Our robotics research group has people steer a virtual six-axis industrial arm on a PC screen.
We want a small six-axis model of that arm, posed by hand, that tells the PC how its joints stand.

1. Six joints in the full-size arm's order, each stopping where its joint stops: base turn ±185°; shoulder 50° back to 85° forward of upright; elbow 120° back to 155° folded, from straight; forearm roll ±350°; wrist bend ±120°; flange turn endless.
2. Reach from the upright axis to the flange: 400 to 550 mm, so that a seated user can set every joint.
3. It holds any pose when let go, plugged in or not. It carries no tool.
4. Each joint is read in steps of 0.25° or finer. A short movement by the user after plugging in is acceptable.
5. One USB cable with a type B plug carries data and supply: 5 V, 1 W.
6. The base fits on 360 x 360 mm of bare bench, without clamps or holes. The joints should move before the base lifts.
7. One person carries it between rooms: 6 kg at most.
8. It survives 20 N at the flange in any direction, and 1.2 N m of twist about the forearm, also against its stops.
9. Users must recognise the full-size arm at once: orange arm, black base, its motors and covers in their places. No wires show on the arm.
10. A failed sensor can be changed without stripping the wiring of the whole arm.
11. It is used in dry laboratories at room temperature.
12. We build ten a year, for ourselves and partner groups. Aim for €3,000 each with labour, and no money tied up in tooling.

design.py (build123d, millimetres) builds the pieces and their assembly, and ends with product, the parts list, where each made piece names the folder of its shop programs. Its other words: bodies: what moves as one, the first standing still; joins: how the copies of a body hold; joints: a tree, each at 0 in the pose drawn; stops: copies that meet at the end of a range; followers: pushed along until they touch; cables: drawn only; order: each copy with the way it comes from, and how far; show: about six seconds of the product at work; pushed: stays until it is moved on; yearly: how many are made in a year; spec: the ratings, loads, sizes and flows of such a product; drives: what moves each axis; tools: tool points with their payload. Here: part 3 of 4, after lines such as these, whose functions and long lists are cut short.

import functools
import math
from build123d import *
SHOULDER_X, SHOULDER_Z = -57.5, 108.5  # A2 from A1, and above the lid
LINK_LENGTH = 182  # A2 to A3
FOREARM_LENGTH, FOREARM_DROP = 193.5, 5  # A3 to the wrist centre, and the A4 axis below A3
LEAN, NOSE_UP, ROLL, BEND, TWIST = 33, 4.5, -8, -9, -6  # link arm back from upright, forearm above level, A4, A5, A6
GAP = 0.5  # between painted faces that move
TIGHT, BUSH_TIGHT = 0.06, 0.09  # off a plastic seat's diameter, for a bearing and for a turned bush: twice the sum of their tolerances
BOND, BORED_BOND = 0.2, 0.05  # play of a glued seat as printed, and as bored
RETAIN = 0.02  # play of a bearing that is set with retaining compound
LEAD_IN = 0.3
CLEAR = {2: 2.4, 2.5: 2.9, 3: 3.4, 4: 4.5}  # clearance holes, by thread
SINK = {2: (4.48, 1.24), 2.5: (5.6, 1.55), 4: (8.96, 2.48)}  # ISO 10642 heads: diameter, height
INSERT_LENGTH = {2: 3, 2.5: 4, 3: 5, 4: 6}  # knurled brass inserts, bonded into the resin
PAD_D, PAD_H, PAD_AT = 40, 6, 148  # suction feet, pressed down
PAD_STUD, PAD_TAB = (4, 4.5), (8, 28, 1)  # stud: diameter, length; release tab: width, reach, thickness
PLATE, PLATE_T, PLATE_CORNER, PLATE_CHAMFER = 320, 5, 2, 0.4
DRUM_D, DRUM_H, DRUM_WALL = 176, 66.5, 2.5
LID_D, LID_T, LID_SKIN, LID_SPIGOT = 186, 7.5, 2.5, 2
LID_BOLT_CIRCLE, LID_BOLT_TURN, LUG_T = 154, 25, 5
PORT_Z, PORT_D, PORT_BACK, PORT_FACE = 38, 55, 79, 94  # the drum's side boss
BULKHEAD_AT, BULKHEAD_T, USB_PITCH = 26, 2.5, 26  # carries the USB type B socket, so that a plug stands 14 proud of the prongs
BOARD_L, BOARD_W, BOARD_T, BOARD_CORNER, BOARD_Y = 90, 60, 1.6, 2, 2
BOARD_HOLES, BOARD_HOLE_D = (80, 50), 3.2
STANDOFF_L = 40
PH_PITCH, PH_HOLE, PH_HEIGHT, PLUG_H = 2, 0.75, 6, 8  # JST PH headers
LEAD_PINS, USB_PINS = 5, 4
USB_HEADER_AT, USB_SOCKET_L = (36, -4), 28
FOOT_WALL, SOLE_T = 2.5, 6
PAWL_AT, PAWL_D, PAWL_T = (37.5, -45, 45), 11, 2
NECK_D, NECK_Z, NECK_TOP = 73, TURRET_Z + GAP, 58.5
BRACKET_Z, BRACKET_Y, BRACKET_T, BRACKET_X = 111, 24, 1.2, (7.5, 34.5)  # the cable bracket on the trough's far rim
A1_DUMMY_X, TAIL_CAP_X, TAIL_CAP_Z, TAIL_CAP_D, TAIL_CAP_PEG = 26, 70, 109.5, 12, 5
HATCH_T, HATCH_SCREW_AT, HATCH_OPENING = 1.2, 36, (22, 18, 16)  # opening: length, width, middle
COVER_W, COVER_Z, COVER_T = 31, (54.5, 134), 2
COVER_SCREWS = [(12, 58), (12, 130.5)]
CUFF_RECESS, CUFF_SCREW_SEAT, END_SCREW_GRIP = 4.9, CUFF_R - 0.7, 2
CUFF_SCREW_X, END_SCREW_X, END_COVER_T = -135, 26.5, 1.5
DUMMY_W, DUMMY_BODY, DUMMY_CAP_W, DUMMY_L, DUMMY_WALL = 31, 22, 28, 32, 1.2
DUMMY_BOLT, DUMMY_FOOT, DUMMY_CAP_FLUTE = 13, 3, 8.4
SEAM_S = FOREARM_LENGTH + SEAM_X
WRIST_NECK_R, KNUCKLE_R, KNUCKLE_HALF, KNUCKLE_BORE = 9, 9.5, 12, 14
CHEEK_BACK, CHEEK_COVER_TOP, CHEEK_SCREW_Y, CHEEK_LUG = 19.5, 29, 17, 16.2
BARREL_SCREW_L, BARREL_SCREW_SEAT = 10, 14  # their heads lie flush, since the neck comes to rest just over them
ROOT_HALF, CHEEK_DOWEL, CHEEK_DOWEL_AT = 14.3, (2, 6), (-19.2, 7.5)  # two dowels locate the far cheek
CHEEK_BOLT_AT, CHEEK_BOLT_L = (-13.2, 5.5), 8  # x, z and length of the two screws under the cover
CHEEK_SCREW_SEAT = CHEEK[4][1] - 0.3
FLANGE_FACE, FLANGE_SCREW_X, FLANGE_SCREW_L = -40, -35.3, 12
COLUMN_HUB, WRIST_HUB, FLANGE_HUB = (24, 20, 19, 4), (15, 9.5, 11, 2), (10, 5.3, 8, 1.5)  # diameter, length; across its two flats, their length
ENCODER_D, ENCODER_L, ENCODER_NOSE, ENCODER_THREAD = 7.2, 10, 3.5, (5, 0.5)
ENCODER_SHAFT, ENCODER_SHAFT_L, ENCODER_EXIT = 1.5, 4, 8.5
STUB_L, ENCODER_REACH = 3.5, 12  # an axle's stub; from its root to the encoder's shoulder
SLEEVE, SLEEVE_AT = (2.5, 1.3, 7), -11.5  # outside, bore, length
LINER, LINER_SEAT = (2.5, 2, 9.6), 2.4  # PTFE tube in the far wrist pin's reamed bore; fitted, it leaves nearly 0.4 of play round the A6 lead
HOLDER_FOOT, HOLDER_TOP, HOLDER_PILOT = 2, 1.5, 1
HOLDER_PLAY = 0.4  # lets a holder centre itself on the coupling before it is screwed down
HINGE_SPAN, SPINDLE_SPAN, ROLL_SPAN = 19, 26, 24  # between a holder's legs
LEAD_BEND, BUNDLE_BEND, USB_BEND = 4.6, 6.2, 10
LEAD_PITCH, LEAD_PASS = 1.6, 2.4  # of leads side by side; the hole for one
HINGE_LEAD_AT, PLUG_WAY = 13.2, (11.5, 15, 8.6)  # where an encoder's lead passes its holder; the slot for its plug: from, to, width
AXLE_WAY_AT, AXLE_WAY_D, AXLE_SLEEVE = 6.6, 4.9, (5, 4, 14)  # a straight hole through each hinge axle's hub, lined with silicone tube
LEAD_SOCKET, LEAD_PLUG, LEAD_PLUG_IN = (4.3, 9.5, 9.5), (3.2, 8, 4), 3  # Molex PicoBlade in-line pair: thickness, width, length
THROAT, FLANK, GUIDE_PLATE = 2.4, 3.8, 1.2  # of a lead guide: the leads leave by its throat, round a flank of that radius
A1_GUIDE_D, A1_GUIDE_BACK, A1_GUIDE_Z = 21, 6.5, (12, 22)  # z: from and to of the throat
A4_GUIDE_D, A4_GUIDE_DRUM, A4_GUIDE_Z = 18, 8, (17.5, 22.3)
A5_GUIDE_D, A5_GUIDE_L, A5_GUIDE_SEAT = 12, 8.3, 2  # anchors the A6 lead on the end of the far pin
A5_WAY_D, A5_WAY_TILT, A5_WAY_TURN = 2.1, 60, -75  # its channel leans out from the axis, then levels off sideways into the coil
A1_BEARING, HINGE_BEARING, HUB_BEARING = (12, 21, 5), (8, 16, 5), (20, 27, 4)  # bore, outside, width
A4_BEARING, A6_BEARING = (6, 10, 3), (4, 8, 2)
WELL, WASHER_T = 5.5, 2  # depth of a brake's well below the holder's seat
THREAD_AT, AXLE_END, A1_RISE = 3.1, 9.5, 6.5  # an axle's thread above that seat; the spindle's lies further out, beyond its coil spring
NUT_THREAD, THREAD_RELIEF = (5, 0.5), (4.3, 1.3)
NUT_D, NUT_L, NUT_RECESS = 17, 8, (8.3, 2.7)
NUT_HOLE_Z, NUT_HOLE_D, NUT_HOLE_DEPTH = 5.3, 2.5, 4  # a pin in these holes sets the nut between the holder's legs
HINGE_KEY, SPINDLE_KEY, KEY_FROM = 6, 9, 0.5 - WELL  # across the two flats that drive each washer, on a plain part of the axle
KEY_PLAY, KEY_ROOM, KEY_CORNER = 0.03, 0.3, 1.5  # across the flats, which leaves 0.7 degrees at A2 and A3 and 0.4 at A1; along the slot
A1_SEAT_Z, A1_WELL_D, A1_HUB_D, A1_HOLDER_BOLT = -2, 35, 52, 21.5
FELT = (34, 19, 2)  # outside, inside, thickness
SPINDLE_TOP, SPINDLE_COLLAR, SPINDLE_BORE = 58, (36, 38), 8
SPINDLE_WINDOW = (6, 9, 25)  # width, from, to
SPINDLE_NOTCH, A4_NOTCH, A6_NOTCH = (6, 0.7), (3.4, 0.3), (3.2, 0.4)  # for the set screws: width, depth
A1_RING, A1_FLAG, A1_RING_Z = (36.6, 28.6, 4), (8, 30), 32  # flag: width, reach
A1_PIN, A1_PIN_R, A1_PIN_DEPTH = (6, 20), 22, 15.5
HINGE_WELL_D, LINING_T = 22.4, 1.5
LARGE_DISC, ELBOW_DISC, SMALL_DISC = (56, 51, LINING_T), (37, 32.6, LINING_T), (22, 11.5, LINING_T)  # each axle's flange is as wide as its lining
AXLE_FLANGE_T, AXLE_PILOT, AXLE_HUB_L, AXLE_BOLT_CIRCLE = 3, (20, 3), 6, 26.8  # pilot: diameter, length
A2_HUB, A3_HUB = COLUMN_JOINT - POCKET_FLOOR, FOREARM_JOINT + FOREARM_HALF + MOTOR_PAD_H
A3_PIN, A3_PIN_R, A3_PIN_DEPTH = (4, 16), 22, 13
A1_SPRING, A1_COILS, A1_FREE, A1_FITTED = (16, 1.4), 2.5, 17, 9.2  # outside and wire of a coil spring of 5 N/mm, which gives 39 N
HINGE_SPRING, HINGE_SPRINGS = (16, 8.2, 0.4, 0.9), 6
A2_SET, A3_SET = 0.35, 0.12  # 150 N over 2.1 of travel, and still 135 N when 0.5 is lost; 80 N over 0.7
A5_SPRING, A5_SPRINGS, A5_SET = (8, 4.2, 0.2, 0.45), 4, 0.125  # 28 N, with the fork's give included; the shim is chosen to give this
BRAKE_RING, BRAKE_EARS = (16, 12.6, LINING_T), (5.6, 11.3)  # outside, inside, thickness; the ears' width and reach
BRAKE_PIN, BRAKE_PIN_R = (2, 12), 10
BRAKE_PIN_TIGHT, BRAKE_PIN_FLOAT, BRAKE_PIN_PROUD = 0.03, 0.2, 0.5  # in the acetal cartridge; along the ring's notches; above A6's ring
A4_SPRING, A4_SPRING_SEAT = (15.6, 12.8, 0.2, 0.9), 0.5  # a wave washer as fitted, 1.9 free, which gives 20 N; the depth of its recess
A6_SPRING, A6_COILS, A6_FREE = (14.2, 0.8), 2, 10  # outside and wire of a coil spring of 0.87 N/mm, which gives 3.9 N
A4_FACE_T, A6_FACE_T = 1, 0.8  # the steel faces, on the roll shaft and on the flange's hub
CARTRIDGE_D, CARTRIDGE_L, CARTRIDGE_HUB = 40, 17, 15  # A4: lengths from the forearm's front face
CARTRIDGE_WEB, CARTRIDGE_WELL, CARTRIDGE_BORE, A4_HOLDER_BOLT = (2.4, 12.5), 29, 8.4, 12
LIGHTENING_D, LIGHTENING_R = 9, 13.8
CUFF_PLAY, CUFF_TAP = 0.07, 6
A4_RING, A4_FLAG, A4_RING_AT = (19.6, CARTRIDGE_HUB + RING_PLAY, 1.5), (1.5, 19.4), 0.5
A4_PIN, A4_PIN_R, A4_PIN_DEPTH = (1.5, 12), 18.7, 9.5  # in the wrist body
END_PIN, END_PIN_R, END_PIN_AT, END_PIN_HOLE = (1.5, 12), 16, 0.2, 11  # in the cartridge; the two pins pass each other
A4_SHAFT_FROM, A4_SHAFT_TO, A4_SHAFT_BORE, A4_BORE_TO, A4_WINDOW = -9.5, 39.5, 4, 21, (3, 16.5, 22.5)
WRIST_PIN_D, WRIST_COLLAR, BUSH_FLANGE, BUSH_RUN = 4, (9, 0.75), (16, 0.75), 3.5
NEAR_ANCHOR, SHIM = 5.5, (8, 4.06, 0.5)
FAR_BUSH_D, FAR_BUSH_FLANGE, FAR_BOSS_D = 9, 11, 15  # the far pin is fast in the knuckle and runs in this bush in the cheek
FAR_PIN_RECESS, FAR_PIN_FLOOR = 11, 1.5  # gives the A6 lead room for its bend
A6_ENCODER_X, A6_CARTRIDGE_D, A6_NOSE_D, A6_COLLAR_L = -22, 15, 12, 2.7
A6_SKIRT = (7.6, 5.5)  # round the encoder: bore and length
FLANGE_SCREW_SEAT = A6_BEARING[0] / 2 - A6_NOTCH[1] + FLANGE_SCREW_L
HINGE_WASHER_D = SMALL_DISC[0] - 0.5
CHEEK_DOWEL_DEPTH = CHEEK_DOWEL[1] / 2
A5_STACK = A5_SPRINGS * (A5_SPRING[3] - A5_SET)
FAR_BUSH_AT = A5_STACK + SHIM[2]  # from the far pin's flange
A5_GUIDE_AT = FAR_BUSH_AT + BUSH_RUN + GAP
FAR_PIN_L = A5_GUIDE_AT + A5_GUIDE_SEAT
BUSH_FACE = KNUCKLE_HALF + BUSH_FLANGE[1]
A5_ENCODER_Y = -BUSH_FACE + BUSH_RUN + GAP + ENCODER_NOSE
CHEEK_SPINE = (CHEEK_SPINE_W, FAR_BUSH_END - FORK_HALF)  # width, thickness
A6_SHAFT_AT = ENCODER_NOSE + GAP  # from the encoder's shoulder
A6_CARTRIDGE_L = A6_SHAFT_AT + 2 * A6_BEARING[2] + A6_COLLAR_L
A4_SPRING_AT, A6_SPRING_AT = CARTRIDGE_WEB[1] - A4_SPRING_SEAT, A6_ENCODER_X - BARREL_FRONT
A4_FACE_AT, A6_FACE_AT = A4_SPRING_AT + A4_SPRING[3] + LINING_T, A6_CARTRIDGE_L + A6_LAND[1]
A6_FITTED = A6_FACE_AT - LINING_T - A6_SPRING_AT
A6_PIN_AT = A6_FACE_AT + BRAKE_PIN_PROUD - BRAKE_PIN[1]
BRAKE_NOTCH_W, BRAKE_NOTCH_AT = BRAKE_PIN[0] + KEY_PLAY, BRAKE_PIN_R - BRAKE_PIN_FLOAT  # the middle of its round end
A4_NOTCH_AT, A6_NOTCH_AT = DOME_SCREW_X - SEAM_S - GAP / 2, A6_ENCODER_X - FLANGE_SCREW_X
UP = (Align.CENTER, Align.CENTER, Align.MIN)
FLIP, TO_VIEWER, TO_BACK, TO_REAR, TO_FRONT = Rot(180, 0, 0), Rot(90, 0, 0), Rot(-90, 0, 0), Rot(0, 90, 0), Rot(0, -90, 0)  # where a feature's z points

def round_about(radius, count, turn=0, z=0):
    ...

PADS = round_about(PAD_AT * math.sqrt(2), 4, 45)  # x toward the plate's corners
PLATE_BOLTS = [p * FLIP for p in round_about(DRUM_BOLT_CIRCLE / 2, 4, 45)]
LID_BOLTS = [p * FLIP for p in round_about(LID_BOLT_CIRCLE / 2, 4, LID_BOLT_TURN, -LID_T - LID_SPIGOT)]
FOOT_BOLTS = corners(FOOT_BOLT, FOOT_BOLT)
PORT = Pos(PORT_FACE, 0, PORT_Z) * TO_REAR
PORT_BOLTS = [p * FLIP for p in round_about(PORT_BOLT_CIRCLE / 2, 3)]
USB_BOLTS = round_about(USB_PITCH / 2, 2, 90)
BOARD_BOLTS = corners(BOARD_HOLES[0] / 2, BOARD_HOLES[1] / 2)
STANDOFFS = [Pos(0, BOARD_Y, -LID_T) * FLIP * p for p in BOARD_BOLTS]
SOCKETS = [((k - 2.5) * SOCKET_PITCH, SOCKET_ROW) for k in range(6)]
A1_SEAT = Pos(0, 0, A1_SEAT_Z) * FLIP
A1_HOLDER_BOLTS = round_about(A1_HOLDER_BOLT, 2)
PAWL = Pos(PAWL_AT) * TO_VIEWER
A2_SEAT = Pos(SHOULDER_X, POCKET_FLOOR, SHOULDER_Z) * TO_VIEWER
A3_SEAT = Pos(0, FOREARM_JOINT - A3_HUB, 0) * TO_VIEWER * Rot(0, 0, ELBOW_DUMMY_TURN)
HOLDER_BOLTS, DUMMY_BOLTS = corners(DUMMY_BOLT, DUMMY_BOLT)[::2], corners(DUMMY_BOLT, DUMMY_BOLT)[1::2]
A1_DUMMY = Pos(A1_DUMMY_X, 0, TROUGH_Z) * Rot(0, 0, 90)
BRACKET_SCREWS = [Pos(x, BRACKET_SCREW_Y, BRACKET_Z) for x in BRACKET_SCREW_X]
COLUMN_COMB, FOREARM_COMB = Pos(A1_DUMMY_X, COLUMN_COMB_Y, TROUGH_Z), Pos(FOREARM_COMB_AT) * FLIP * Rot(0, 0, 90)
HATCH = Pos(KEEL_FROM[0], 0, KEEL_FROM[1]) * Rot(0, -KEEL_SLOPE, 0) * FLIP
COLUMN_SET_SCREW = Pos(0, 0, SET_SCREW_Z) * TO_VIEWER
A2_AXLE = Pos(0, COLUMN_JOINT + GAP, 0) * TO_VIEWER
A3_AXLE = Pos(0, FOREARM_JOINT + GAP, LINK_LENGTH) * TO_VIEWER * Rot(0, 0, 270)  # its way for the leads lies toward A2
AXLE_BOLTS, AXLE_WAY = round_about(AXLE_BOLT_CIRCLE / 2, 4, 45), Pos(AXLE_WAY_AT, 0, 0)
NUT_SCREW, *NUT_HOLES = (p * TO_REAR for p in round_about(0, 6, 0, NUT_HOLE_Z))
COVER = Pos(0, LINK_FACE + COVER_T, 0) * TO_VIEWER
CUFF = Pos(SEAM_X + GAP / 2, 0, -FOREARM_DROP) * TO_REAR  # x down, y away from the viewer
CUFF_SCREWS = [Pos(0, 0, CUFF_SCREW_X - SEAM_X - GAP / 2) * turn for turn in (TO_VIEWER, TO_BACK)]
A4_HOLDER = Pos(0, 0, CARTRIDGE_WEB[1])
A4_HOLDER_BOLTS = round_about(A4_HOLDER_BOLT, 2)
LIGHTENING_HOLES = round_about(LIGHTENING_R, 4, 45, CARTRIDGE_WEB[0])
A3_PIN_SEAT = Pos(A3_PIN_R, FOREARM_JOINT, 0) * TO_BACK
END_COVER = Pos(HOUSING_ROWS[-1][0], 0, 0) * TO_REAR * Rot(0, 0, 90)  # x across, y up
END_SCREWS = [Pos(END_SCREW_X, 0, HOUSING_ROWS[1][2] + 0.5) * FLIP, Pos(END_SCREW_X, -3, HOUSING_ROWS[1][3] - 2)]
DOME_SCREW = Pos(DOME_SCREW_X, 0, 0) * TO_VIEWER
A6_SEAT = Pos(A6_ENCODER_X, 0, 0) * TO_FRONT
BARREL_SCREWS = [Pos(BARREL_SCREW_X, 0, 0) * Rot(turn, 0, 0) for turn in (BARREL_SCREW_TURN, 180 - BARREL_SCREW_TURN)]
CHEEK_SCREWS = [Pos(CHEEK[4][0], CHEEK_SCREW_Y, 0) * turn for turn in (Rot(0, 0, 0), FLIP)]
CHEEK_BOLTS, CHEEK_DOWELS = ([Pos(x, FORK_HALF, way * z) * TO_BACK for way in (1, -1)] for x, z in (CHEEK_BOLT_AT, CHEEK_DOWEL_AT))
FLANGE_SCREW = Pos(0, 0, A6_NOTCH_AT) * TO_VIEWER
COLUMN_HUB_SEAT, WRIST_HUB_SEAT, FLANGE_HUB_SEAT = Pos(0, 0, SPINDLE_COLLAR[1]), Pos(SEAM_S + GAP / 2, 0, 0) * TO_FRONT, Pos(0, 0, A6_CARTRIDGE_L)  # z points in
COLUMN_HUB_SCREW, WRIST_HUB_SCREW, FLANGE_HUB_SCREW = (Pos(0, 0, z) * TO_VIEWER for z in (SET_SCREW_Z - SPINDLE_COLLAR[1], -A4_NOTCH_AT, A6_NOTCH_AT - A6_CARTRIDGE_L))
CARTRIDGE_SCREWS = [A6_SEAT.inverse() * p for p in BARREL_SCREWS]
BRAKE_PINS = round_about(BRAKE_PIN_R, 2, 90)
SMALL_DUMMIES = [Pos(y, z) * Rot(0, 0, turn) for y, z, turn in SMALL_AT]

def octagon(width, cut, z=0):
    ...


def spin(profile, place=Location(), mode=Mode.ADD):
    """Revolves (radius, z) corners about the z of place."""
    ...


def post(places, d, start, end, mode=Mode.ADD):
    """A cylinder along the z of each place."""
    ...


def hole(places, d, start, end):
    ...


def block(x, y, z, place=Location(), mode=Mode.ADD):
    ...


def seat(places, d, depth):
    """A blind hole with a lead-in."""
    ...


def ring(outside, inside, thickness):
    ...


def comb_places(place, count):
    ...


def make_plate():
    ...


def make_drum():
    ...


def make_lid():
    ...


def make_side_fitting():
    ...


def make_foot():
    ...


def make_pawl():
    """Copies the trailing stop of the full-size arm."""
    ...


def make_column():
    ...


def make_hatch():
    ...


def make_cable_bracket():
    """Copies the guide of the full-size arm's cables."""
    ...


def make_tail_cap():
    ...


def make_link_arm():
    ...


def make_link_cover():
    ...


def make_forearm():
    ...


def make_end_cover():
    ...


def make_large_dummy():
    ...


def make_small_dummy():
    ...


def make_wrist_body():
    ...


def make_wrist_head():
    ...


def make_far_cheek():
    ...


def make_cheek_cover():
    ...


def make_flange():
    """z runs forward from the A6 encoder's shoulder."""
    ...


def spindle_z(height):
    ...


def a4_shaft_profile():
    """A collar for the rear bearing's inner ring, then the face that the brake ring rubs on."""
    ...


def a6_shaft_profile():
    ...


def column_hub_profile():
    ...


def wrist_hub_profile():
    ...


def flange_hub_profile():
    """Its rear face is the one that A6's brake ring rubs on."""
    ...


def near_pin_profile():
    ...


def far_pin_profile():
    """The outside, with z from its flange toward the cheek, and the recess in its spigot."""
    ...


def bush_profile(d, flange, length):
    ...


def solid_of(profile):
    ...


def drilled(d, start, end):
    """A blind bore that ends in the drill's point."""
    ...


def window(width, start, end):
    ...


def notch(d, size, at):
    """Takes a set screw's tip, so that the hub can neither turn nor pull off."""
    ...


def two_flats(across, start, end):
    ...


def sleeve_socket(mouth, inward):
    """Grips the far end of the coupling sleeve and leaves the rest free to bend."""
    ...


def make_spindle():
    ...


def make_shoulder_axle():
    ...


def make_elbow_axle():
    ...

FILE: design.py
def make_roll_shaft():
    with BuildPart() as shaft:
        solid_of(a4_shaft_profile())
        drilled(A4_SHAFT_BORE, A4_SHAFT_FROM, A4_BORE_TO)
        window(*A4_WINDOW)
        notch(A4_BEARING[0], A4_NOTCH, A4_NOTCH_AT)
    return shaft.part


def make_flange_shaft():
    with BuildPart() as shaft:
        solid_of(a6_shaft_profile())
        sleeve_socket(A6_SHAFT_AT, 1)
        notch(A6_BEARING[0], A6_NOTCH, A6_NOTCH_AT)
    return shaft.part


def link_hub(profile, size, bore, screw, thread_d):
    """Reamed for its shaft and tapped for the screw that bears in the shaft's notch."""
    d, length, across, flats = size
    with BuildPart() as hub:
        solid_of(profile)
        seat([FLIP], bore, length)
        two_flats(across, length - flats, length)
        hole([screw], thread_d, 0, d / 2)
    return hub.part


def make_column_hub():
    return link_hub(column_hub_profile(), COLUMN_HUB, A1_BEARING[0], COLUMN_HUB_SCREW, 4)


def make_wrist_hub():
    return link_hub(wrist_hub_profile(), WRIST_HUB, A4_BEARING[0], WRIST_HUB_SCREW, 3)


def make_flange_hub():
    return link_hub(flange_hub_profile(), FLANGE_HUB, A6_BEARING[0], FLANGE_HUB_SCREW, 2.5)


def make_near_pin():
    with BuildPart() as pin:
        solid_of(near_pin_profile())
        sleeve_socket(WRIST_COLLAR[1] + BUSH_RUN, -1)
    return pin.part


def make_far_pin():
    """It belongs to the wrist, so the A6 lead lies still in it while the head swings."""
    outside, recess = far_pin_profile()
    with BuildPart() as pin:
        spin([*outside, (LINER_SEAT / 2, FAR_PIN_L), (LINER_SEAT / 2, -FAR_PIN_FLOOR), *reversed(recess)])
    return pin.part


def make_near_bush():
    """Plain bearing of A5, and the holder of its encoder."""
    length, (thread, pitch) = BUSH_FACE + A5_ENCODER_Y, ENCODER_THREAD
    with BuildPart() as bush:
        solid_of(bush_profile(KNUCKLE_BORE, BUSH_FLANGE[0], length))
        hole([Location()], WRIST_PIN_D, 0, length)
        drilled(thread - pitch, length, length - ENCODER_NOSE - 2 * pitch)
        hole([Location()], thread, length - ENCODER_NOSE, length)
    return bush.part


def make_far_bush():
    with BuildPart() as bush:
        solid_of(bush_profile(FAR_BUSH_D, FAR_BUSH_FLANGE, BUSH_RUN))
        hole([Location()], WRIST_PIN_D, 0, BUSH_RUN)
    return bush.part


def roll_cartridge_profile():
    """The outside from front to rear, the bore from the front to the web, and the bore from the rear to the web."""
    r, hub, bore, width = CARTRIDGE_D / 2, CARTRIDGE_HUB / 2, (A4_BEARING[1] - TIGHT) / 2, A4_BEARING[2]
    step, (web, back), well = A4_RING_AT + A4_RING[2] + 0.1, CARTRIDGE_WEB, CARTRIDGE_WELL / 2
    outside = [(hub - LEAD_IN, 0), (hub, LEAD_IN), (hub, step), (hub + 1.5, step), (hub + 1.5, web), (r, web), (r, CARTRIDGE_L - 0.5), (r - 0.5, CARTRIDGE_L)]
    front = [(bore + LEAD_IN, 0), (bore, LEAD_IN), (bore, width), (CARTRIDGE_BORE / 2, width)]
    recess, floor = BRAKE_RING[0] / 2, A4_SPRING_AT
    rear = [(well + LEAD_IN, CARTRIDGE_L), (well, CARTRIDGE_L - LEAD_IN), (well, back), (recess, back), (recess, floor), (bore + LEAD_IN, floor),
            (bore, floor - LEAD_IN), (bore, floor - width), (CARTRIDGE_BORE / 2, floor - width)]
    return outside, front, rear


def make_roll_cartridge():
    outside, front, rear = roll_cartridge_profile()
    with BuildPart() as cartridge:
        spin([*outside, *rear, *reversed(front)])
        hole([A4_HOLDER * p for p in A4_HOLDER_BOLTS], 2, CARTRIDGE_WEB[0] - CARTRIDGE_WEB[1], 0)
        hole([Pos(END_PIN_R, 0, CARTRIDGE_WEB[0])], END_PIN[0], 0, END_PIN_HOLE)
        hole(BRAKE_PINS, BRAKE_PIN[0] - BRAKE_PIN_TIGHT, *CARTRIDGE_WEB)
        hole(LIGHTENING_HOLES, LIGHTENING_D, 0, CARTRIDGE_L)
        hole(CUFF_SCREWS, 2, CARTRIDGE_D / 2 - CUFF_TAP, CARTRIDGE_D / 2)
    return cartridge.part


def flange_cartridge_profile():
    """The outside, whose step seats the A6 spring, the bore from the front, and the skirt's bore from the rear."""
    r, bore, end, skirt, back = A6_CARTRIDGE_D / 2, (A6_BEARING[1] + RETAIN) / 2, A6_CARTRIDGE_L, A6_SKIRT[0] / 2, -A6_SKIRT[1]
    nose = A6_NOSE_D / 2
    outside = [(r - LEAD_IN, back), (r, back + LEAD_IN), (r, A6_SPRING_AT), (nose, A6_SPRING_AT), (nose, end - LEAD_IN), (nose - LEAD_IN, end)]
    front = [(bore + LEAD_IN, end), (bore, end - LEAD_IN), (bore, A6_SHAFT_AT), (3.3, A6_SHAFT_AT), (3.3, ENCODER_NOSE)]
    return outside, front, [(skirt + LEAD_IN, back), (skirt, back + LEAD_IN), (skirt, 0)]


def make_flange_cartridge():
    """Two screws go into its skirt, at holes that are marked off from the encoder's lead; with them out, it pulls out of the head with its encoder."""
    outside, front, rear = flange_cartridge_profile()
    with BuildPart() as cartridge:
        spin([*outside, *front, (ENCODER_THREAD[0] / 2, ENCODER_NOSE), (ENCODER_THREAD[0] / 2, 0), *reversed(rear)])
        hole(CARTRIDGE_SCREWS, 2, 0, A6_CARTRIDGE_D / 2)
    return cartridge.part


# ================================================================ brakes, stops, lead guides and encoder holders
SPINDLE_SLOT, HINGE_SLOT = (SPINDLE_KEY, A1_BEARING[0] + KEY_ROOM, KEY_CORNER), (HINGE_KEY, HINGE_BEARING[0] + KEY_ROOM, KEY_CORNER)


def keyed_washer(outside, slot):
    with BuildPart() as washer:
        with BuildSketch():
            Circle(outside / 2)
            RectangleRounded(*slot, mode=Mode.SUBTRACT)
        extrude(amount=WASHER_T)
    return washer.part


def make_spindle_washer():
    return keyed_washer(FELT[0], SPINDLE_SLOT)


def make_hinge_washer():
    return keyed_washer(HINGE_WASHER_D, HINGE_SLOT)


def brake_nut_profile():
    """The outside, and the recess that passes over the axle's plain part."""
    r, recess, depth = NUT_D / 2, NUT_RECESS[0] / 2, NUT_RECESS[1]
    return [(r - 0.2, 0), (r, 0.2), (r, NUT_L - 0.5), (r - 0.5, NUT_L)], [(recess + LEAD_IN, 0), (recess, LEAD_IN), (recess, depth)]


def make_brake_nut():
    """A set screw with a nylon tip locks it."""
    (outside, recess), thread_r, rim = brake_nut_profile(), NUT_THREAD[0] / 2, NUT_D / 2
    with BuildPart() as part:
        spin([*outside, (thread_r, NUT_L), (thread_r, NUT_RECESS[1]), *reversed(recess)])
        hole([NUT_SCREW], 3, 0, rim)
        hole(NUT_HOLES, NUT_HOLE_D, rim - NUT_HOLE_DEPTH, rim)
    return part.part


def coil_spring(outside, wire, fitted):
    return ring(outside, outside - 2 * wire, fitted)


def make_a1_spring():
    return coil_spring(*A1_SPRING, A1_FITTED)


def make_a6_spring():
    return coil_spring(*A6_SPRING, A6_FITTED)


def make_brake_ring():
    """The notches in its ears slide along the two pins and take the brake's torque."""
    (outside, inside, thickness), (width, reach) = BRAKE_RING, BRAKE_EARS
    with BuildPart() as part:
        with BuildSketch():
            Circle(outside / 2)
            Rectangle(width, 2 * reach)
            Circle(inside / 2, mode=Mode.SUBTRACT)
            with Locations(*round_about(reach, 2, 90)):
                SlotCenterToCenter(2 * (reach - BRAKE_NOTCH_AT), BRAKE_NOTCH_W, mode=Mode.SUBTRACT)
        extrude(amount=thickness)
    return part.part


def make_felt_ring():
    return ring(*FELT)


def make_large_disc():
    return ring(*LARGE_DISC)


def make_elbow_disc():
    return ring(*ELBOW_DISC)


def make_small_disc():
    return ring(*SMALL_DISC)


def floating_ring(size, flag):
    """The joint's pin carries the flag along until this meets the fixed stop, so the joint can pass a full turn."""
    (outside, inside, thickness), (width, reach) = size, flag
    with BuildPart() as part:
        with BuildSketch():
            Circle(outside / 2)
            with Locations((-reach / 2, 0)):
                Rectangle(reach, width)
            Circle(inside / 2, mode=Mode.SUBTRACT)
        extrude(amount=thickness)
    return part.part


def make_column_ring():
    return floating_ring(A1_RING, A1_FLAG)


def make_roll_ring():
    return floating_ring(A4_RING, A4_FLAG)


def lead_guide(outline, d, low, high):
    """Covers an axle's window, so that the leads bend round its flank and never touch the steel edge."""
    y, reach = THROAT / 2 + FLANK, d / 2 + 0.1
    x = math.sqrt((reach - FLANK) ** 2 - y * y)
    rim = Vector(x, y).normalized() * reach
    with BuildSketch(Plane.XY.offset(low)) as throat:
        with BuildLine():
            Polyline(rim, (d, d), (d, 0), (0, 0), (0, THROAT / 2), (x, THROAT / 2))
            RadiusArc((x, THROAT / 2), rim, -FLANK)
        make_face()
        mirror(about=Plane.XZ)
    extrude(Pos(0, 0, low - GUIDE_PLATE) * outline, high - low + 2 * GUIDE_PLATE, dir=(0, 0, 1))
    extrude(throat.sketch, high - low, dir=(0, 0, 1), mode=Mode.SUBTRACT)


def make_spindle_guide():
    """A saddle that goes onto the spindle from the side; its lips enter the window."""
    r, bore, lip, (high, low) = A1_GUIDE_D / 2, (A1_BEARING[0] + BOND) / 2, (SPINDLE_WINDOW[0] - BOND) / 2, map(spindle_z, A1_GUIDE_Z)
    with BuildSketch() as outline:
        Circle(r)
        with Locations((-r - A1_GUIDE_BACK, 0)):
            Rectangle(2 * r, 2 * r, mode=Mode.SUBTRACT)
        fillet(outline.vertices().group_by(Axis.X)[0], FLANK)
    with BuildPart() as room:
        post([Location()], 2 * bore, low - 2, high + 2)
        block((-r, 0), (-bore, bore), (low - 2, high + 2))
        block((SPINDLE_BORE / 2, r), (-lip, lip), (low, high), mode=Mode.SUBTRACT)
    with BuildPart() as guide:
        lead_guide(outline.sketch, A1_GUIDE_D, low, high)
        add(room.part, mode=Mode.SUBTRACT)
    return guide.part

def make_roll_guide():
    """The wrist's leads wind on its drum."""
    start = A4_FACE_AT + A4_FACE_T
    with BuildPart() as guide:
        lead_guide(disc(A4_GUIDE_D), A4_GUIDE_D, *A4_GUIDE_Z)
        post([Location()], A4_GUIDE_DRUM, start, A4_GUIDE_Z[0])
        post([Location()], A4_GUIDE_DRUM, A4_GUIDE_Z[1], A4_SHAFT_TO)
        seat([Pos(0, 0, start) * FLIP], A4_BEARING[0] + BOND, A4_SHAFT_TO - start)
    return guide.part


def cheek_way():
    """The A6 lead's way through the cheek guide: its two corners, and the heading in which it leaves."""
    tilt, turn = math.radians(A5_WAY_TILT), math.radians(A5_WAY_TURN)
    rising, level = Vector(math.sin(tilt), 0, math.cos(tilt)), Vector(math.cos(turn), math.sin(turn), 0)
    first, second = (LEAD_BEND * math.tan(math.radians(angle / 2)) for angle in (A5_WAY_TILT, rising.get_angle(level)))
    low = Vector(0, 0, A5_GUIDE_SEAT + first)
    return low, low + rising * (first + second + 0.2), level


def make_cheek_guide():
    """Holds the inner end of the A6 lead's coil to the wrist, and is the drum that the coil lies round."""
    low, high, level = cheek_way()
    with BuildPart() as guide:
        Cylinder(A5_GUIDE_D / 2, A5_GUIDE_L, align=UP)
        chamfer(guide.edges().filter_by(GeomType.CIRCLE), 0.5)
        with BuildLine() as channel:
            FilletPolyline((0, 0, 0), low, high, high + level * A5_GUIDE_D / 2, radius=LEAD_BEND)
        sweep(disc(A5_WAY_D), channel.wire(), mode=Mode.SUBTRACT)
        seat([FLIP], WRIST_PIN_D + BOND, A5_GUIDE_SEAT)
    return guide.part


def holder(foot, bore, pilot, span, rise, bolts):
    """A stirrup that holds an encoder over the end of its axle."""
    with BuildPart() as stirrup:
        spin([(span / 2, 0), (span / 2 + 2, 0), (span / 2 + 2, rise), (0, rise), (0, rise - HOLDER_TOP), (span / 2 - 1, rise - HOLDER_TOP),
              (span / 2, rise - HOLDER_TOP - 1)])
        block((-4.5, 4.5), (-span, span), (0, rise), mode=Mode.INTERSECT)
        extrude(foot, HOLDER_FOOT, dir=(0, 0, 1))
        if pilot:
            r = (pilot - HOLDER_PLAY) / 2
            spin([(r - 1.5, 0), (r - 1.5, -HOLDER_PILOT), (r - LEAD_IN, -HOLDER_PILOT), (r, LEAD_IN - HOLDER_PILOT), (r, 0)])
        hole([Location()], bore, 0, HOLDER_FOOT)
        hole([Location()], ENCODER_THREAD[0] + 0.3, rise - HOLDER_TOP, rise)
        hole(bolts, CLEAR[2], 0, HOLDER_FOOT)
    return stirrup.part


def disc(d):
    with BuildSketch() as sketch:
        Circle(d / 2)
    return sketch.sketch


def make_spindle_holder():
    return holder(disc(A1_HUB_D - 3), SPINDLE_SPAN, A1_WELL_D, SPINDLE_SPAN, A1_RISE + AXLE_END + ENCODER_REACH, A1_HOLDER_BOLTS)


def make_hinge_holder():
    """Its foot is the flange of the dummy motor that covers it."""
    with BuildPart() as part:
        add(holder(octagon(DUMMY_W, 1.2), HINGE_SPAN, HINGE_WELL_D, HINGE_SPAN, AXLE_END + ENCODER_REACH, HOLDER_BOLTS + DUMMY_BOLTS))
        block((0, HINGE_LEAD_AT + 1), (-LEAD_PASS / 2, LEAD_PASS / 2), (-HOLDER_PILOT, HOLDER_FOOT), mode=Mode.SUBTRACT)
    return part.part


def make_roll_holder():
    ear = BRAKE_EARS[0] / 2 + GAP
    with BuildPart() as part:
        add(holder(disc(CARTRIDGE_WELL - HOLDER_PLAY), A4_GUIDE_D + 1.4, 0, ROLL_SPAN, A4_SHAFT_TO + ENCODER_REACH - CARTRIDGE_WEB[1], A4_HOLDER_BOLTS))
        block((-ear, ear), (-ROLL_SPAN / 2, ROLL_SPAN / 2), (0, HOLDER_FOOT + GAP), mode=Mode.SUBTRACT)  # room for the brake ring's ears
    return part.part


def make_coupling_sleeve():
    return ring(*SLEEVE)


def make_axle_sleeve():
    return ring(*AXLE_SLEEVE)


def make_lead_liner():
    return ring(*LINER)


# ================================================================ board
def header_pins(count):
    return [Pos((k - (count - 1) / 2) * PH_PITCH, 0, 0) for k in range(count)]


HEADERS = [(Pos(at), LEAD_PINS) for at in SOCKETS] + [(Pos(USB_HEADER_AT) * Rot(0, 0, 90), USB_PINS)]


def make_board():
    with BuildPart() as board:
        with BuildSketch():
            RectangleRounded(BOARD_L, BOARD_W, BOARD_CORNER)
        extrude(amount=BOARD_T)
        hole(BOARD_BOLTS, BOARD_HOLE_D, 0, BOARD_T)
        hole([place * p for place, count in HEADERS for p in header_pins(count)], PH_HOLE, 0, BOARD_T)
    return board.part


# ================================================================ bought parts
def hexagon(across, start, end, mode=Mode.ADD):
    with BuildSketch(Plane.XY.offset(start)) as sketch:
        RegularPolygon(across / 2, 6, major_radius=False)
    extrude(sketch.sketch, end - start, mode=mode)


def shank(d, length, top=0):
    return [(0, -length), (0.39 * d, -length), (d / 2, 0.11 * d - length), (d / 2, top)]


def cap_screw(d, length):
    head, key = {2: (3.8, 1.5), 3: (5.5, 2.5)}[d]
    with BuildPart() as screw:
        spin([*shank(d, length), (head / 2, 0), (head / 2, 0.9 * d), (head / 2 - 0.08 * d, d), (0, d)])
        hexagon(key, 0.45 * d, d, Mode.SUBTRACT)
    return screw.part


def pan_screw(d, length):
    head, height = {2: (4, 1.6), 2.5: (5, 2.1), 3: (5.6, 2.4)}[d]
    with BuildPart() as screw:
        spin([*shank(d, length), (head / 2, 0), (head / 2, 0.45 * height), (0.43 * head, 0.75 * height), (0.3 * head, height), (0, height)])
        for turn in (0, 90):
            block((-0.27 * head, 0.27 * head), (-0.06 * head, 0.06 * head), (0.45 * height, height), Rot(0, 0, turn), Mode.SUBTRACT)
    return screw.part


def sunk_screw(d, length):
    head, height = SINK[d]
    with BuildPart() as screw:
        spin([*shank(d, length, -height), (head / 2, 0), (0, 0)])
        hexagon({2: 1.3, 2.5: 1.5, 4: 2.5}[d], -0.7 * height, 0, Mode.SUBTRACT)
    return screw.part


def set_screw(d, length):
    with BuildPart() as screw:
        spin([*shank(d, length), (0, 0)])
        hexagon(d / 2, -d / 2, 0, Mode.SUBTRACT)
    return screw.part


def make_nut_screw():
    """M3 x 5, standing on its nylon tip."""
    with BuildPart() as screw:
        spin([(0, 0), (0.75, 0), (0.75, 0.75), (1.2, 0.75), (1.5, 1.05), (1.5, 4.7), (1.2, 5), (0, 5)])
        hexagon(1.5, 3.2, 5, Mode.SUBTRACT)
    return screw.part


def insert(d):
    with BuildPart() as part:
        post([Location()], d + 1, -INSERT_LENGTH[d], 0)
        hole([Location()], d, -INSERT_LENGTH[d], 0)
    return part.part


def nut(d, across, height):
    with BuildPart() as part:
        edge = 0.05 * across
        spin([(d / 2, 0), (across / 2, 0), (0.58 * across, edge), (0.58 * across, height - edge), (across / 2, height), (d / 2, height)])
        hexagon(across, 0, height, Mode.INTERSECT)
    return part.part


def hexagon_bolt(d, length, across, height):
    with BuildPart() as bolt:
        add(nut(d, across, height))
        spin([*shank(d, length, height), (0, height)])
    return bolt.part


def spring_pin(d, length):
    with BuildPart() as pin:
        spin([(0.3 * d, 0), (0.4 * d, 0), (d / 2, 0.35), (d / 2, length - 0.35), (0.4 * d, length), (0.3 * d, length)])
        block((-0.06 * d, 0.06 * d), (-d, 0), (0, length), mode=Mode.SUBTRACT)
    return pin.part


def dowel(d, length):
    with BuildPart() as pin:
        spin([(0, 0), (0.4 * d, 0), (d / 2, 0.1 * d), (d / 2, length - 0.1 * d), (0.4 * d, length), (0, length)])
    return pin.part


def inner_ring(bearing):
    bore, outside, width = bearing
    return ring(bore + 0.32 * (outside - bore), bore, width)


def outer_ring(bearing):
    bore, outside, width = bearing
    return ring(outside, bore + 0.32 * (outside - bore) + 0.45, width)


def wave_washer(outside, inside, thickness, height):
    """Three waves, at its working height."""
    wave, turns = (height - thickness) / 2, [math.radians(10 * k) for k in range(36)]
    rims = [Edge.make_spline([(d / 2 * math.cos(a), d / 2 * math.sin(a), wave + wave * math.cos(3 * a)) for a in turns], periodic=True) for d in (inside, outside)]
    with BuildPart() as washer:
        extrude(Face.make_surface_from_curves(*rims), thickness, dir=(0, 0, 1))
    return washer.part


def disc_spring(outside, inside, thickness, height):
    with BuildPart() as spring:
        spin([(outside / 2, 0), (outside / 2, thickness), (inside / 2, height), (inside / 2, height - thickness)])
    return spring.part


def make_suction_foot():
    """Drawn pressed down on the bench; its stud goes into the plate, with thread locker, and its tab points outward."""
    r, floor, (stud, length), (width, reach, thickness) = PAD_D / 2, -PAD_H, PAD_STUD, PAD_TAB
    with BuildPart() as foot:
        spin([(0, floor + 0.5), (r - 5, floor + 0.5), (r - 3, floor), (r, floor), (r, floor + 1.2), (8, -2), (8, 0), (stud / 2, 0),
              (stud / 2, length - 0.4), (stud / 2 - 0.4, length), (0, length)])
        block((r - 1, reach), (-width / 2, width / 2), (floor, floor + thickness))
    return foot.part


def make_standoff():
    d, pitch, stud, across = 3, 0.5, 6, 5.5
    with BuildPart() as standoff:
        Cylinder(0.59 * across, STANDOFF_L, align=UP)
        chamfer(standoff.edges().filter_by(GeomType.CIRCLE), 0.08 * across)
        with BuildSketch():
            RegularPolygon(across / 2, 6, major_radius=False, rotation=30)
        extrude(amount=STANDOFF_L, mode=Mode.INTERSECT)
        hole([Location()], d, STANDOFF_L - stud, STANDOFF_L)
        post([Location()], d - 1.3 * pitch, -1.5 * pitch, 0)
        post([Location()], d, -stud, -1.5 * pitch)
        chamfer(standoff.edges().group_by(Axis.Z)[0], 0.6 * pitch)
    return standoff.part


def make_encoder_body():
    with BuildPart() as body:
        r, nose = ENCODER_D / 2, ENCODER_THREAD[0] / 2
        spin([(0.8, -ENCODER_NOSE), (nose - 0.2, -ENCODER_NOSE), (nose, 0.2 - ENCODER_NOSE), (nose, 0), (r, 0), (r, ENCODER_L - 0.4), (r - 0.4, ENCODER_L),
              (0, ENCODER_L), (0, 3), (0.8, 3)])
    return body.part


def make_encoder_shaft():
    with BuildPart() as shaft:
        r, tip = ENCODER_SHAFT / 2, -ENCODER_NOSE - ENCODER_SHAFT_L
        spin([(0, tip), (r - 0.2, tip), (r, tip + 0.2), (r, 2.9), (0, 2.9)])
    return shaft.part


def header(count):
    """JST PH, top entry; it stands on the board."""
    half = (count - 1) * PH_PITCH / 2
    with BuildPart() as part:
        block((-half - 1.95, half + 1.95), (-2.8, 1.7), (0, PH_HEIGHT))
        block((-half - 1.45, half + 1.45), (-2.3, 1.2), (1.2, PH_HEIGHT), mode=Mode.SUBTRACT)
        block((-half + 0.5, half - 0.5), (1.2, 1.7), (2.5, PH_HEIGHT), mode=Mode.SUBTRACT)
        post(header_pins(count), 0.64, -3.4, 0)
    return part.part


def plug(count):
    half = (count - 1) * PH_PITCH / 2
    with BuildPart() as part:
        block((-half - 1.45, half + 1.45), (-2.32, 1.22), (1.2, PH_HEIGHT))  # it holds by friction
        block((-half + 0.6, half - 0.6), (1.2, 1.7), (2.6, PH_HEIGHT))  # the key
        block((-half - 1.9, half + 1.9), (-2.8, 1.7), (PH_HEIGHT, PLUG_H))
    return part.part


def make_lead_socket():
    """Its mouth lies at z = 0."""
    (thickness, width, length), (plug_t, plug_w, _) = LEAD_SOCKET, LEAD_PLUG
    with BuildPart() as socket:
        block((-thickness / 2, thickness / 2), (-width / 2, width / 2), (-length, 0))
        block((-plug_t / 2, plug_t / 2), (0.5 - plug_w / 2, plug_w / 2 - 0.5), (-LEAD_PLUG_IN, 0), mode=Mode.SUBTRACT)
    return socket.part


def make_lead_plug():
    thickness, width, length = LEAD_PLUG
    with BuildPart() as part:
        block((-thickness / 2 - 0.02, thickness / 2 + 0.02), (0.5 - width / 2, width / 2 - 0.5), (-LEAD_PLUG_IN, 0))  # it holds by friction
        block((-thickness / 2, thickness / 2), (-width / 2, width / 2), (0, length - LEAD_PLUG_IN))
    return part.part


def make_usb_socket():
    """USB type B, with two M3 nuts in its flange."""
    with BuildPart() as socket:
        with BuildSketch():
            SlotOverall(USB_PITCH + 8, 9, rotation=90)
        extrude(amount=-5)
        block((-7.5, 7.5), (-8, 8), (-22, 0))
        post([Location()], 7, -USB_SOCKET_L, -22)
        block((-3.9, 3.9), (-4.25, 4.25), (-9, 0), mode=Mode.SUBTRACT)
        block((-1.6, 1.6), (-2.8, 2.8), (-9, -0.5))
        hole(USB_BOLTS, 3, -5, 0)
    return socket.part


# ================================================================ where the links stand; z points toward each encoder in the joints' frames, but away from it in A6's
AT_PLATE = Pos(0, 0, PAD_H)
AT_DRUM = AT_PLATE * Pos(0, 0, PLATE_T)
AT_BASE = AT_DRUM * Pos(0, 0, DRUM_H + LID_T)
AT_LINK = AT_BASE * Pos(SHOULDER_X, 0, SHOULDER_Z) * Rot(0, LEAN, 0)
AT_FOREARM = AT_LINK * Pos(0, 0, LINK_LENGTH) * Rot(0, NOSE_UP - LEAN, 0)
AT_WRIST = AT_FOREARM * Pos(-FOREARM_LENGTH, 0, -FOREARM_DROP) * Rot(ROLL, 0, 0)
AT_HEAD = AT_WRIST * Rot(0, BEND, 0)
AT_PORT, AT_COVER, AT_END = AT_DRUM * PORT, AT_LINK * COVER, AT_FOREARM * END_COVER
AT_BOARD = AT_BASE * Pos(0, BOARD_Y, -LID_T - STANDOFF_L) * FLIP
AT_HEADERS = [AT_BOARD * Pos(0, 0, BOARD_T) * place for place, _ in HEADERS]

A1, A2, A3, A4, A6 = AT_BASE * A1_SEAT, AT_BASE * A2_SEAT, AT_FOREARM * A3_SEAT, AT_FOREARM * CUFF, AT_HEAD * A6_SEAT
SPINDLE, AXLE_2, AXLE_3 = A1 * Rot(0, 0, 90), AT_LINK * A2_AXLE, AT_LINK * A3_AXLE
SHAFT_4 = AT_WRIST * Pos(SEAM_S + GAP / 2, 0, 0) * TO_REAR * Rot(0, 0, -90)
BRAKE_2, BRAKE_3 = AXLE_2 * Pos(0, 0, A2_HUB + GAP), AXLE_3 * Pos(0, 0, A3_HUB + GAP)
HOLDERS = [A1, A2, A3, A4 * A4_HOLDER]
ENCODERS = [*(p * Pos(0, 0, AXLE_END + ENCODER_REACH) for p in (SPINDLE * Pos(0, 0, A1_RISE), A2, A3)), A4 * Pos(0, 0, A4_SHAFT_TO + ENCODER_REACH),
            AT_WRIST * Pos(0, A5_ENCODER_Y, 0) * TO_BACK, A6 * FLIP * Rot(0, 0, -90)]  # each lead leaves along x
DUMMIES = [AT_BASE * A1_DUMMY, A2 * Pos(0, 0, HOLDER_FOOT), A3 * Pos(0, 0, HOLDER_FOOT)]
WASHER_AT = SMALL_DISC[2] - WELL
SPRING_AT, A1_SPRING_AT = WASHER_AT + WASHER_T, FELT[2] - WELL + WASHER_T
NUTS = [SPINDLE * Pos(0, 0, A1_SPRING_AT + A1_FITTED),
        *(frame * Pos(0, 0, SPRING_AT + HINGE_SPRINGS * (HINGE_SPRING[3] - squeeze)) for frame, squeeze in ((BRAKE_2, A2_SET), (BRAKE_3, A3_SET)))]
FOREARM_SOCKETS, COLUMN_SOCKETS = comb_places(AT_FOREARM * FOREARM_COMB, 4)[::-1], comb_places(AT_BASE * COLUMN_COMB, 5)  # of A3 to A6, and of A2 to A6
SLEEVE_FROM = -AXLE_FLANGE_T - AXLE_PILOT[1] - 1
AT_FLANGE = A6 * Rot(0, 0, TWIST)
FAR_PIN = AT_WRIST * Pos(0, BUSH_FACE, 0) * TO_BACK
A5_GUIDE = FAR_PIN * Pos(0, 0, A5_GUIDE_AT)


def on(frame, places, z=0):
    return [frame * p * Pos(0, 0, z) for p in places]


def along(frame, *heights):
    return [frame * Pos(0, 0, z) for z in heights]


def in_series(frame, spring, count, squeeze):
    """Disc springs, every other one upside down, each pressed into the next."""
    return [frame * Pos(0, 0, k * (spring[3] - squeeze) - squeeze / 2) * (Pos(0, 0, spring[3]) * FLIP if k % 2 else Location()) for k in range(count)]


BEARINGS = {
    "A1": [A1 * Pos(0, 0, -WELL - A1_BEARING[2]), A1 * Pos(0, 0, spindle_z(SPINDLE_COLLAR[0]))],
    "A2": along(A2, -WELL - HINGE_BEARING[2]),
    "A3": along(A3, -WELL - HINGE_BEARING[2]),
    "Hub": along(AXLE_2, LINING_T) + along(AXLE_3, LINING_T),
    "A4": along(A4, A4_SPRING_AT - A4_BEARING[2], 0),
    "A6": along(A6, A6_SHAFT_AT, A6_CARTRIDGE_L - A6_BEARING[2]),
}

# Every insert, by thread and by the piece that it is bonded into.
INSERTS = {
    2: {"Foot": on(A1, A1_HOLDER_BOLTS),
        "Column": [*on(A2, HOLDER_BOLTS + DUMMY_BOLTS), *on(DUMMIES[0], DUMMY_BOLTS), AT_BASE * HATCH * Pos(HATCH_SCREW_AT, 0, 0),
                   *on(AT_BASE, BRACKET_SCREWS)],
        "Link arm": on(AT_COVER, map(Pos, COVER_SCREWS)),
        "Forearm": on(A3, HOLDER_BOLTS + DUMMY_BOLTS),
        "End cover": on(AT_FOREARM, END_SCREWS, -END_SCREW_GRIP),
        "Wrist head": on(AT_HEAD, CHEEK_BOLTS),
        "Cheek cover": on(AT_HEAD, CHEEK_SCREWS, CHEEK_LUG)},
    2.5: {"Link arm": on(AXLE_2, AXLE_BOLTS, -AXLE_FLANGE_T) + on(AXLE_3, AXLE_BOLTS, -AXLE_FLANGE_T)},
    3: {"Lid": on(AT_BASE, LID_BOLTS + STANDOFFS),
        "Side fitting": on(AT_PORT, PORT_BOLTS),
        "Foot": [AT_BASE * PAWL]},
    4: {"Drum": on(AT_DRUM, PLATE_BOLTS),
        "Lid": on(AT_BASE, FOOT_BOLTS)},
}


def insert_places(thread):
    return [p for places in INSERTS[thread].values() for p in places]


def placed(piece, places):
    return [p * piece for p in places]


if __name__ == "__main__":
    assembly = Compound(children=[
        AT_PLATE * make_plate(),  # Plate-1
        *placed(make_suction_foot(), on(AT_PLATE, PADS)),  # Suction foot
        *placed(sunk_screw(4, 12), on(AT_PLATE, PLATE_BOLTS)),  # Plate screw
        AT_DRUM * make_drum(),  # Drum-1
        AT_BASE * make_lid(),  # Lid-1
        *placed(cap_screw(3, 10), on(AT_BASE, LID_BOLTS, LUG_T)),  # Lid screw
        AT_PORT * make_side_fitting(),  # Side fitting-1
        *placed(cap_screw(3, 20), on(AT_PORT, PORT_BOLTS, PORT_FACE - PORT_BACK)),  # Fitting screw
        AT_PORT * Pos(0, 0, BULKHEAD_AT) * make_usb_socket(),  # USB socket-1
        *placed(make_standoff(), on(AT_BASE, STANDOFFS)),  # Standoff
        AT_BOARD * make_board(),  # Board-1
        *placed(header(LEAD_PINS), AT_HEADERS[:6]),  # Encoder header
        *placed(plug(LEAD_PINS), AT_HEADERS[:6]),  # Encoder plug
        AT_HEADERS[6] * header(USB_PINS),  # USB header-1
        AT_HEADERS[6] * plug(USB_PINS),  # USB plug-1
        *placed(pan_screw(3, 6), [*on(AT_BOARD, BOARD_BOLTS, BOARD_T), *on(AT_PORT, USB_BOLTS, BULKHEAD_AT + BULKHEAD_T), *on(AT_BASE, [PAWL], PAWL_T)]),  # Pan screw M3
        AT_BASE * make_foot(),  # Foot-1
        AT_BASE * PAWL * make_pawl(),  # Pawl-1
        *placed(ring(9, 4.3, 0.8), on(AT_BASE, FOOT_BOLTS, SOLE_T)),  # Foot washer
        *placed(hexagon_bolt(4, 12, 7, 2.8), on(AT_BASE, FOOT_BOLTS, SOLE_T + 0.8)),  # Foot bolt
        SPINDLE * make_spindle(),  # Spindle-1
        *placed(inner_ring(A1_BEARING), BEARINGS["A1"]),  # A1 inner ring
        *placed(outer_ring(A1_BEARING), BEARINGS["A1"]),  # A1 outer ring
        A1 * Pos(0, 0, -WELL) * make_felt_ring(),  # Felt ring-1
        SPINDLE * Pos(0, 0, FELT[2] - WELL) * make_spindle_washer(),  # Spindle washer-1
        SPINDLE * Pos(0, 0, A1_SPRING_AT) * make_a1_spring(),  # A1 spring-1
        *placed(make_brake_nut(), NUTS),  # Brake nut
        *placed(make_nut_screw(), [p * NUT_SCREW * Pos(0, 0, NUT_THREAD[0] / 2) for p in NUTS]),  # Nut screw
        SPINDLE * make_spindle_guide(),  # Spindle guide-1
        AT_BASE * Pos(0, 0, A1_RING_Z) * make_column_ring(),  # Column ring-1
        AT_BASE * Pos(A1_PIN_R, 0, NECK_Z + A1_PIN_DEPTH - A1_PIN[1]) * dowel(*A1_PIN),  # A1 stop pin-1
        A1 * make_spindle_holder(),  # Spindle holder-1
        AT_BASE * make_column(),  # Column-1
        AT_BASE * COLUMN_HUB_SEAT * make_column_hub(),  # Column hub-1
        AT_BASE * COLUMN_SET_SCREW * Pos(0, 0, A1_BEARING[0] / 2 - SPINDLE_NOTCH[1] + 8) * set_screw(4, 8),  # Column set screw-1
        AT_BASE * HATCH * make_hatch(),  # Hatch-1
        AT_BASE * Pos(TAIL_CAP_X, 0, TAIL_CAP_Z) * make_tail_cap(),  # Tail cap-1
        AT_BASE * make_cable_bracket(),  # Cable bracket-1
        AT_LINK * make_link_arm(),  # Link arm-1
        AT_COVER * make_link_cover(),  # Link cover-1
        *placed(sunk_screw(2, 5), on(AT_COVER, map(Pos, COVER_SCREWS), COVER_T)),  # Cover screw
        AXLE_2 * make_shoulder_axle(),  # Shoulder axle-1
        AXLE_3 * make_elbow_axle(),  # Elbow axle-1
        *placed(sunk_screw(2.5, 8), on(AXLE_2, AXLE_BOLTS) + on(AXLE_3, AXLE_BOLTS)),  # Axle screw
        *placed(make_axle_sleeve(), on(AXLE_2, [AXLE_WAY], SLEEVE_FROM) + on(AXLE_3, [AXLE_WAY], SLEEVE_FROM)),  # Axle sleeve
        *placed(inner_ring(HINGE_BEARING), BEARINGS["A2"]),  # A2 inner ring
        *placed(outer_ring(HINGE_BEARING), BEARINGS["A2"]),  # A2 outer ring
        *placed(inner_ring(HINGE_BEARING), BEARINGS["A3"]),  # A3 inner ring
        *placed(outer_ring(HINGE_BEARING), BEARINGS["A3"]),  # A3 outer ring
        *placed(inner_ring(HUB_BEARING), BEARINGS["Hub"]),  # Hub inner ring
        *placed(outer_ring(HUB_BEARING), BEARINGS["Hub"]),  # Hub outer ring
        AXLE_2 * make_large_disc(),  # Large disc-1
        AXLE_3 * make_elbow_disc(),  # Elbow disc-1
        *placed(make_small_disc(), along(A2, -WELL) + along(A3, -WELL)),  # Small disc
        *placed(make_hinge_washer(), along(BRAKE_2, WASHER_AT) + along(BRAKE_3, WASHER_AT)),  # Hinge washer
        *placed(disc_spring(*HINGE_SPRING), in_series(BRAKE_2 * Pos(0, 0, SPRING_AT), HINGE_SPRING, HINGE_SPRINGS, A2_SET)),  # A2 spring
        *placed(disc_spring(*HINGE_SPRING), in_series(BRAKE_3 * Pos(0, 0, SPRING_AT), HINGE_SPRING, HINGE_SPRINGS, A3_SET)),  # A3 spring
        *placed(make_lead_socket(), FOREARM_SOCKETS + COLUMN_SOCKETS),  # Lead socket
        *placed(make_lead_plug(), FOREARM_SOCKETS + COLUMN_SOCKETS),  # Lead plug
        *placed(make_hinge_holder(), HOLDERS[1:3]),  # Hinge holder
        *placed(make_large_dummy(), DUMMIES),  # Large dummy motor
        *placed(cap_screw(2, 8), on(DUMMIES[1], DUMMY_BOLTS, DUMMY_FOOT) + on(DUMMIES[2], DUMMY_BOLTS, DUMMY_FOOT)),  # Dummy screw
        *placed(cap_screw(2, 6), [*on(A1, A1_HOLDER_BOLTS, HOLDER_FOOT), *on(A2, HOLDER_BOLTS, HOLDER_FOOT), *on(A3, HOLDER_BOLTS, HOLDER_FOOT),
                                  *on(HOLDERS[3], A4_HOLDER_BOLTS, HOLDER_FOOT), *on(DUMMIES[0], DUMMY_BOLTS, DUMMY_FOOT)]),  # Holder screw
        AT_FOREARM * make_forearm(),  # Forearm-1
        AT_FOREARM * A3_PIN_SEAT * Pos(0, 0, -A3_PIN_DEPTH) * dowel(*A3_PIN),  # A3 stop pin-1
        AT_END * make_end_cover(),  # End cover-1
        *placed(make_small_dummy(), on(AT_END, SMALL_DUMMIES, END_COVER_T)),  # Small dummy motor
        A4 * make_roll_cartridge(),  # Roll cartridge-1
        *placed(sunk_screw(2, 8), on(A4, CUFF_SCREWS, CUFF_SCREW_SEAT)),  # Cuff screw
        SHAFT_4 * make_roll_shaft(),  # Roll shaft-1
        SHAFT_4 * make_roll_guide(),  # Roll guide-1
        *placed(inner_ring(A4_BEARING), BEARINGS["A4"]),  # A4 inner ring
        *placed(outer_ring(A4_BEARING), BEARINGS["A4"]),  # A4 outer ring
        A4 * Pos(0, 0, A4_SPRING_AT) * wave_washer(*A4_SPRING),  # A4 spring-1
        *placed(make_brake_ring(), along(A4, A4_FACE_AT - LINING_T) + along(A6, A6_FACE_AT - LINING_T)),  # Brake ring
        *placed(dowel(*BRAKE_PIN), on(A4, BRAKE_PINS, CARTRIDGE_WEB[0]) + on(A6, BRAKE_PINS, A6_PIN_AT)),  # Brake pin
        A4 * Pos(0, 0, A4_RING_AT) * make_roll_ring(),  # Roll ring-1
        SHAFT_4 * Pos(0, A4_PIN_R, -GAP - A4_PIN_DEPTH) * dowel(*A4_PIN),  # A4 stop pin-1
        A4 * Pos(END_PIN_R, 0, END_PIN_AT) * spring_pin(*END_PIN),  # A4 end pin-1
        HOLDERS[3] * make_roll_holder(),  # Roll holder-1
        AT_WRIST * make_wrist_body(),  # Wrist body-1
        AT_WRIST * WRIST_HUB_SEAT * make_wrist_hub(),  # Wrist hub-1
        AT_WRIST * DOME_SCREW * Pos(0, 0, A4_BEARING[0] / 2 - A4_NOTCH[1] + 6) * set_screw(3, 6),  # Wrist set screw-1
        AT_WRIST * Pos(0, -BUSH_FACE, 0) * TO_BACK * make_near_bush(),  # Near bush-1
        AT_HEAD * Pos(0, BUSH_FACE + FAR_BUSH_AT, 0) * TO_BACK * make_far_bush(),  # Far bush-1
        AT_HEAD * make_wrist_head(),  # Wrist head-1
        AT_HEAD * Pos(0, -BUSH_FACE - WRIST_COLLAR[1], 0) * TO_BACK * make_near_pin(),  # Near pin-1
        FAR_PIN * make_far_pin(),  # Far pin-1
        FAR_PIN * Pos(0, 0, FAR_PIN_L - LINER[2]) * make_lead_liner(),  # Lead liner-1
        A5_GUIDE * make_cheek_guide(),  # Cheek guide-1
        *placed(disc_spring(*A5_SPRING), in_series(FAR_PIN, A5_SPRING, A5_SPRINGS, A5_SET)),  # A5 spring

        FAR_PIN * Pos(0, 0, A5_STACK) * ring(*SHIM),  # A5 shim-1
        AT_HEAD * make_far_cheek(),  # Far cheek-1
        *placed(dowel(*CHEEK_DOWEL), on(AT_HEAD, CHEEK_DOWELS, -CHEEK_DOWEL_DEPTH)),  # Cheek dowel
        *placed(cap_screw(2, CHEEK_BOLT_L), on(AT_HEAD, CHEEK_BOLTS, CHEEK_SPINE[1])),  # Cheek bolt
        AT_HEAD * make_cheek_cover(),  # Cheek cover-1
        *placed(pan_screw(2, BARREL_SCREW_L), on(AT_HEAD, BARREL_SCREWS, BARREL_SCREW_SEAT)),  # Cheek screw
        *placed(pan_screw(2, 5), [*on(AT_HEAD, CHEEK_SCREWS, CHEEK_SCREW_SEAT), *on(AT_FOREARM, END_SCREWS), AT_BASE * HATCH * Pos(HATCH_SCREW_AT, 0, HATCH_T),
                                  *on(AT_BASE, BRACKET_SCREWS, BRACKET_T)]),  # Pan screw M2
        A6 * make_flange_cartridge(),  # Flange cartridge-1
        AT_FLANGE * Rot(0, 0, -90) * make_flange_shaft(),  # Flange shaft-1
        *placed(inner_ring(A6_BEARING), BEARINGS["A6"]),  # A6 inner ring
        *placed(outer_ring(A6_BEARING), BEARINGS["A6"]),  # A6 outer ring
        A6 * Pos(0, 0, A6_SPRING_AT) * make_a6_spring(),  # A6 spring-1
        AT_FLANGE * make_flange(),  # Flange-1
        AT_FLANGE * FLANGE_HUB_SEAT * make_flange_hub(),  # Flange hub-1
        AT_FLANGE * FLANGE_SCREW * Pos(0, 0, FLANGE_SCREW_SEAT) * pan_screw(2.5, FLANGE_SCREW_L),  # Flange screw-1
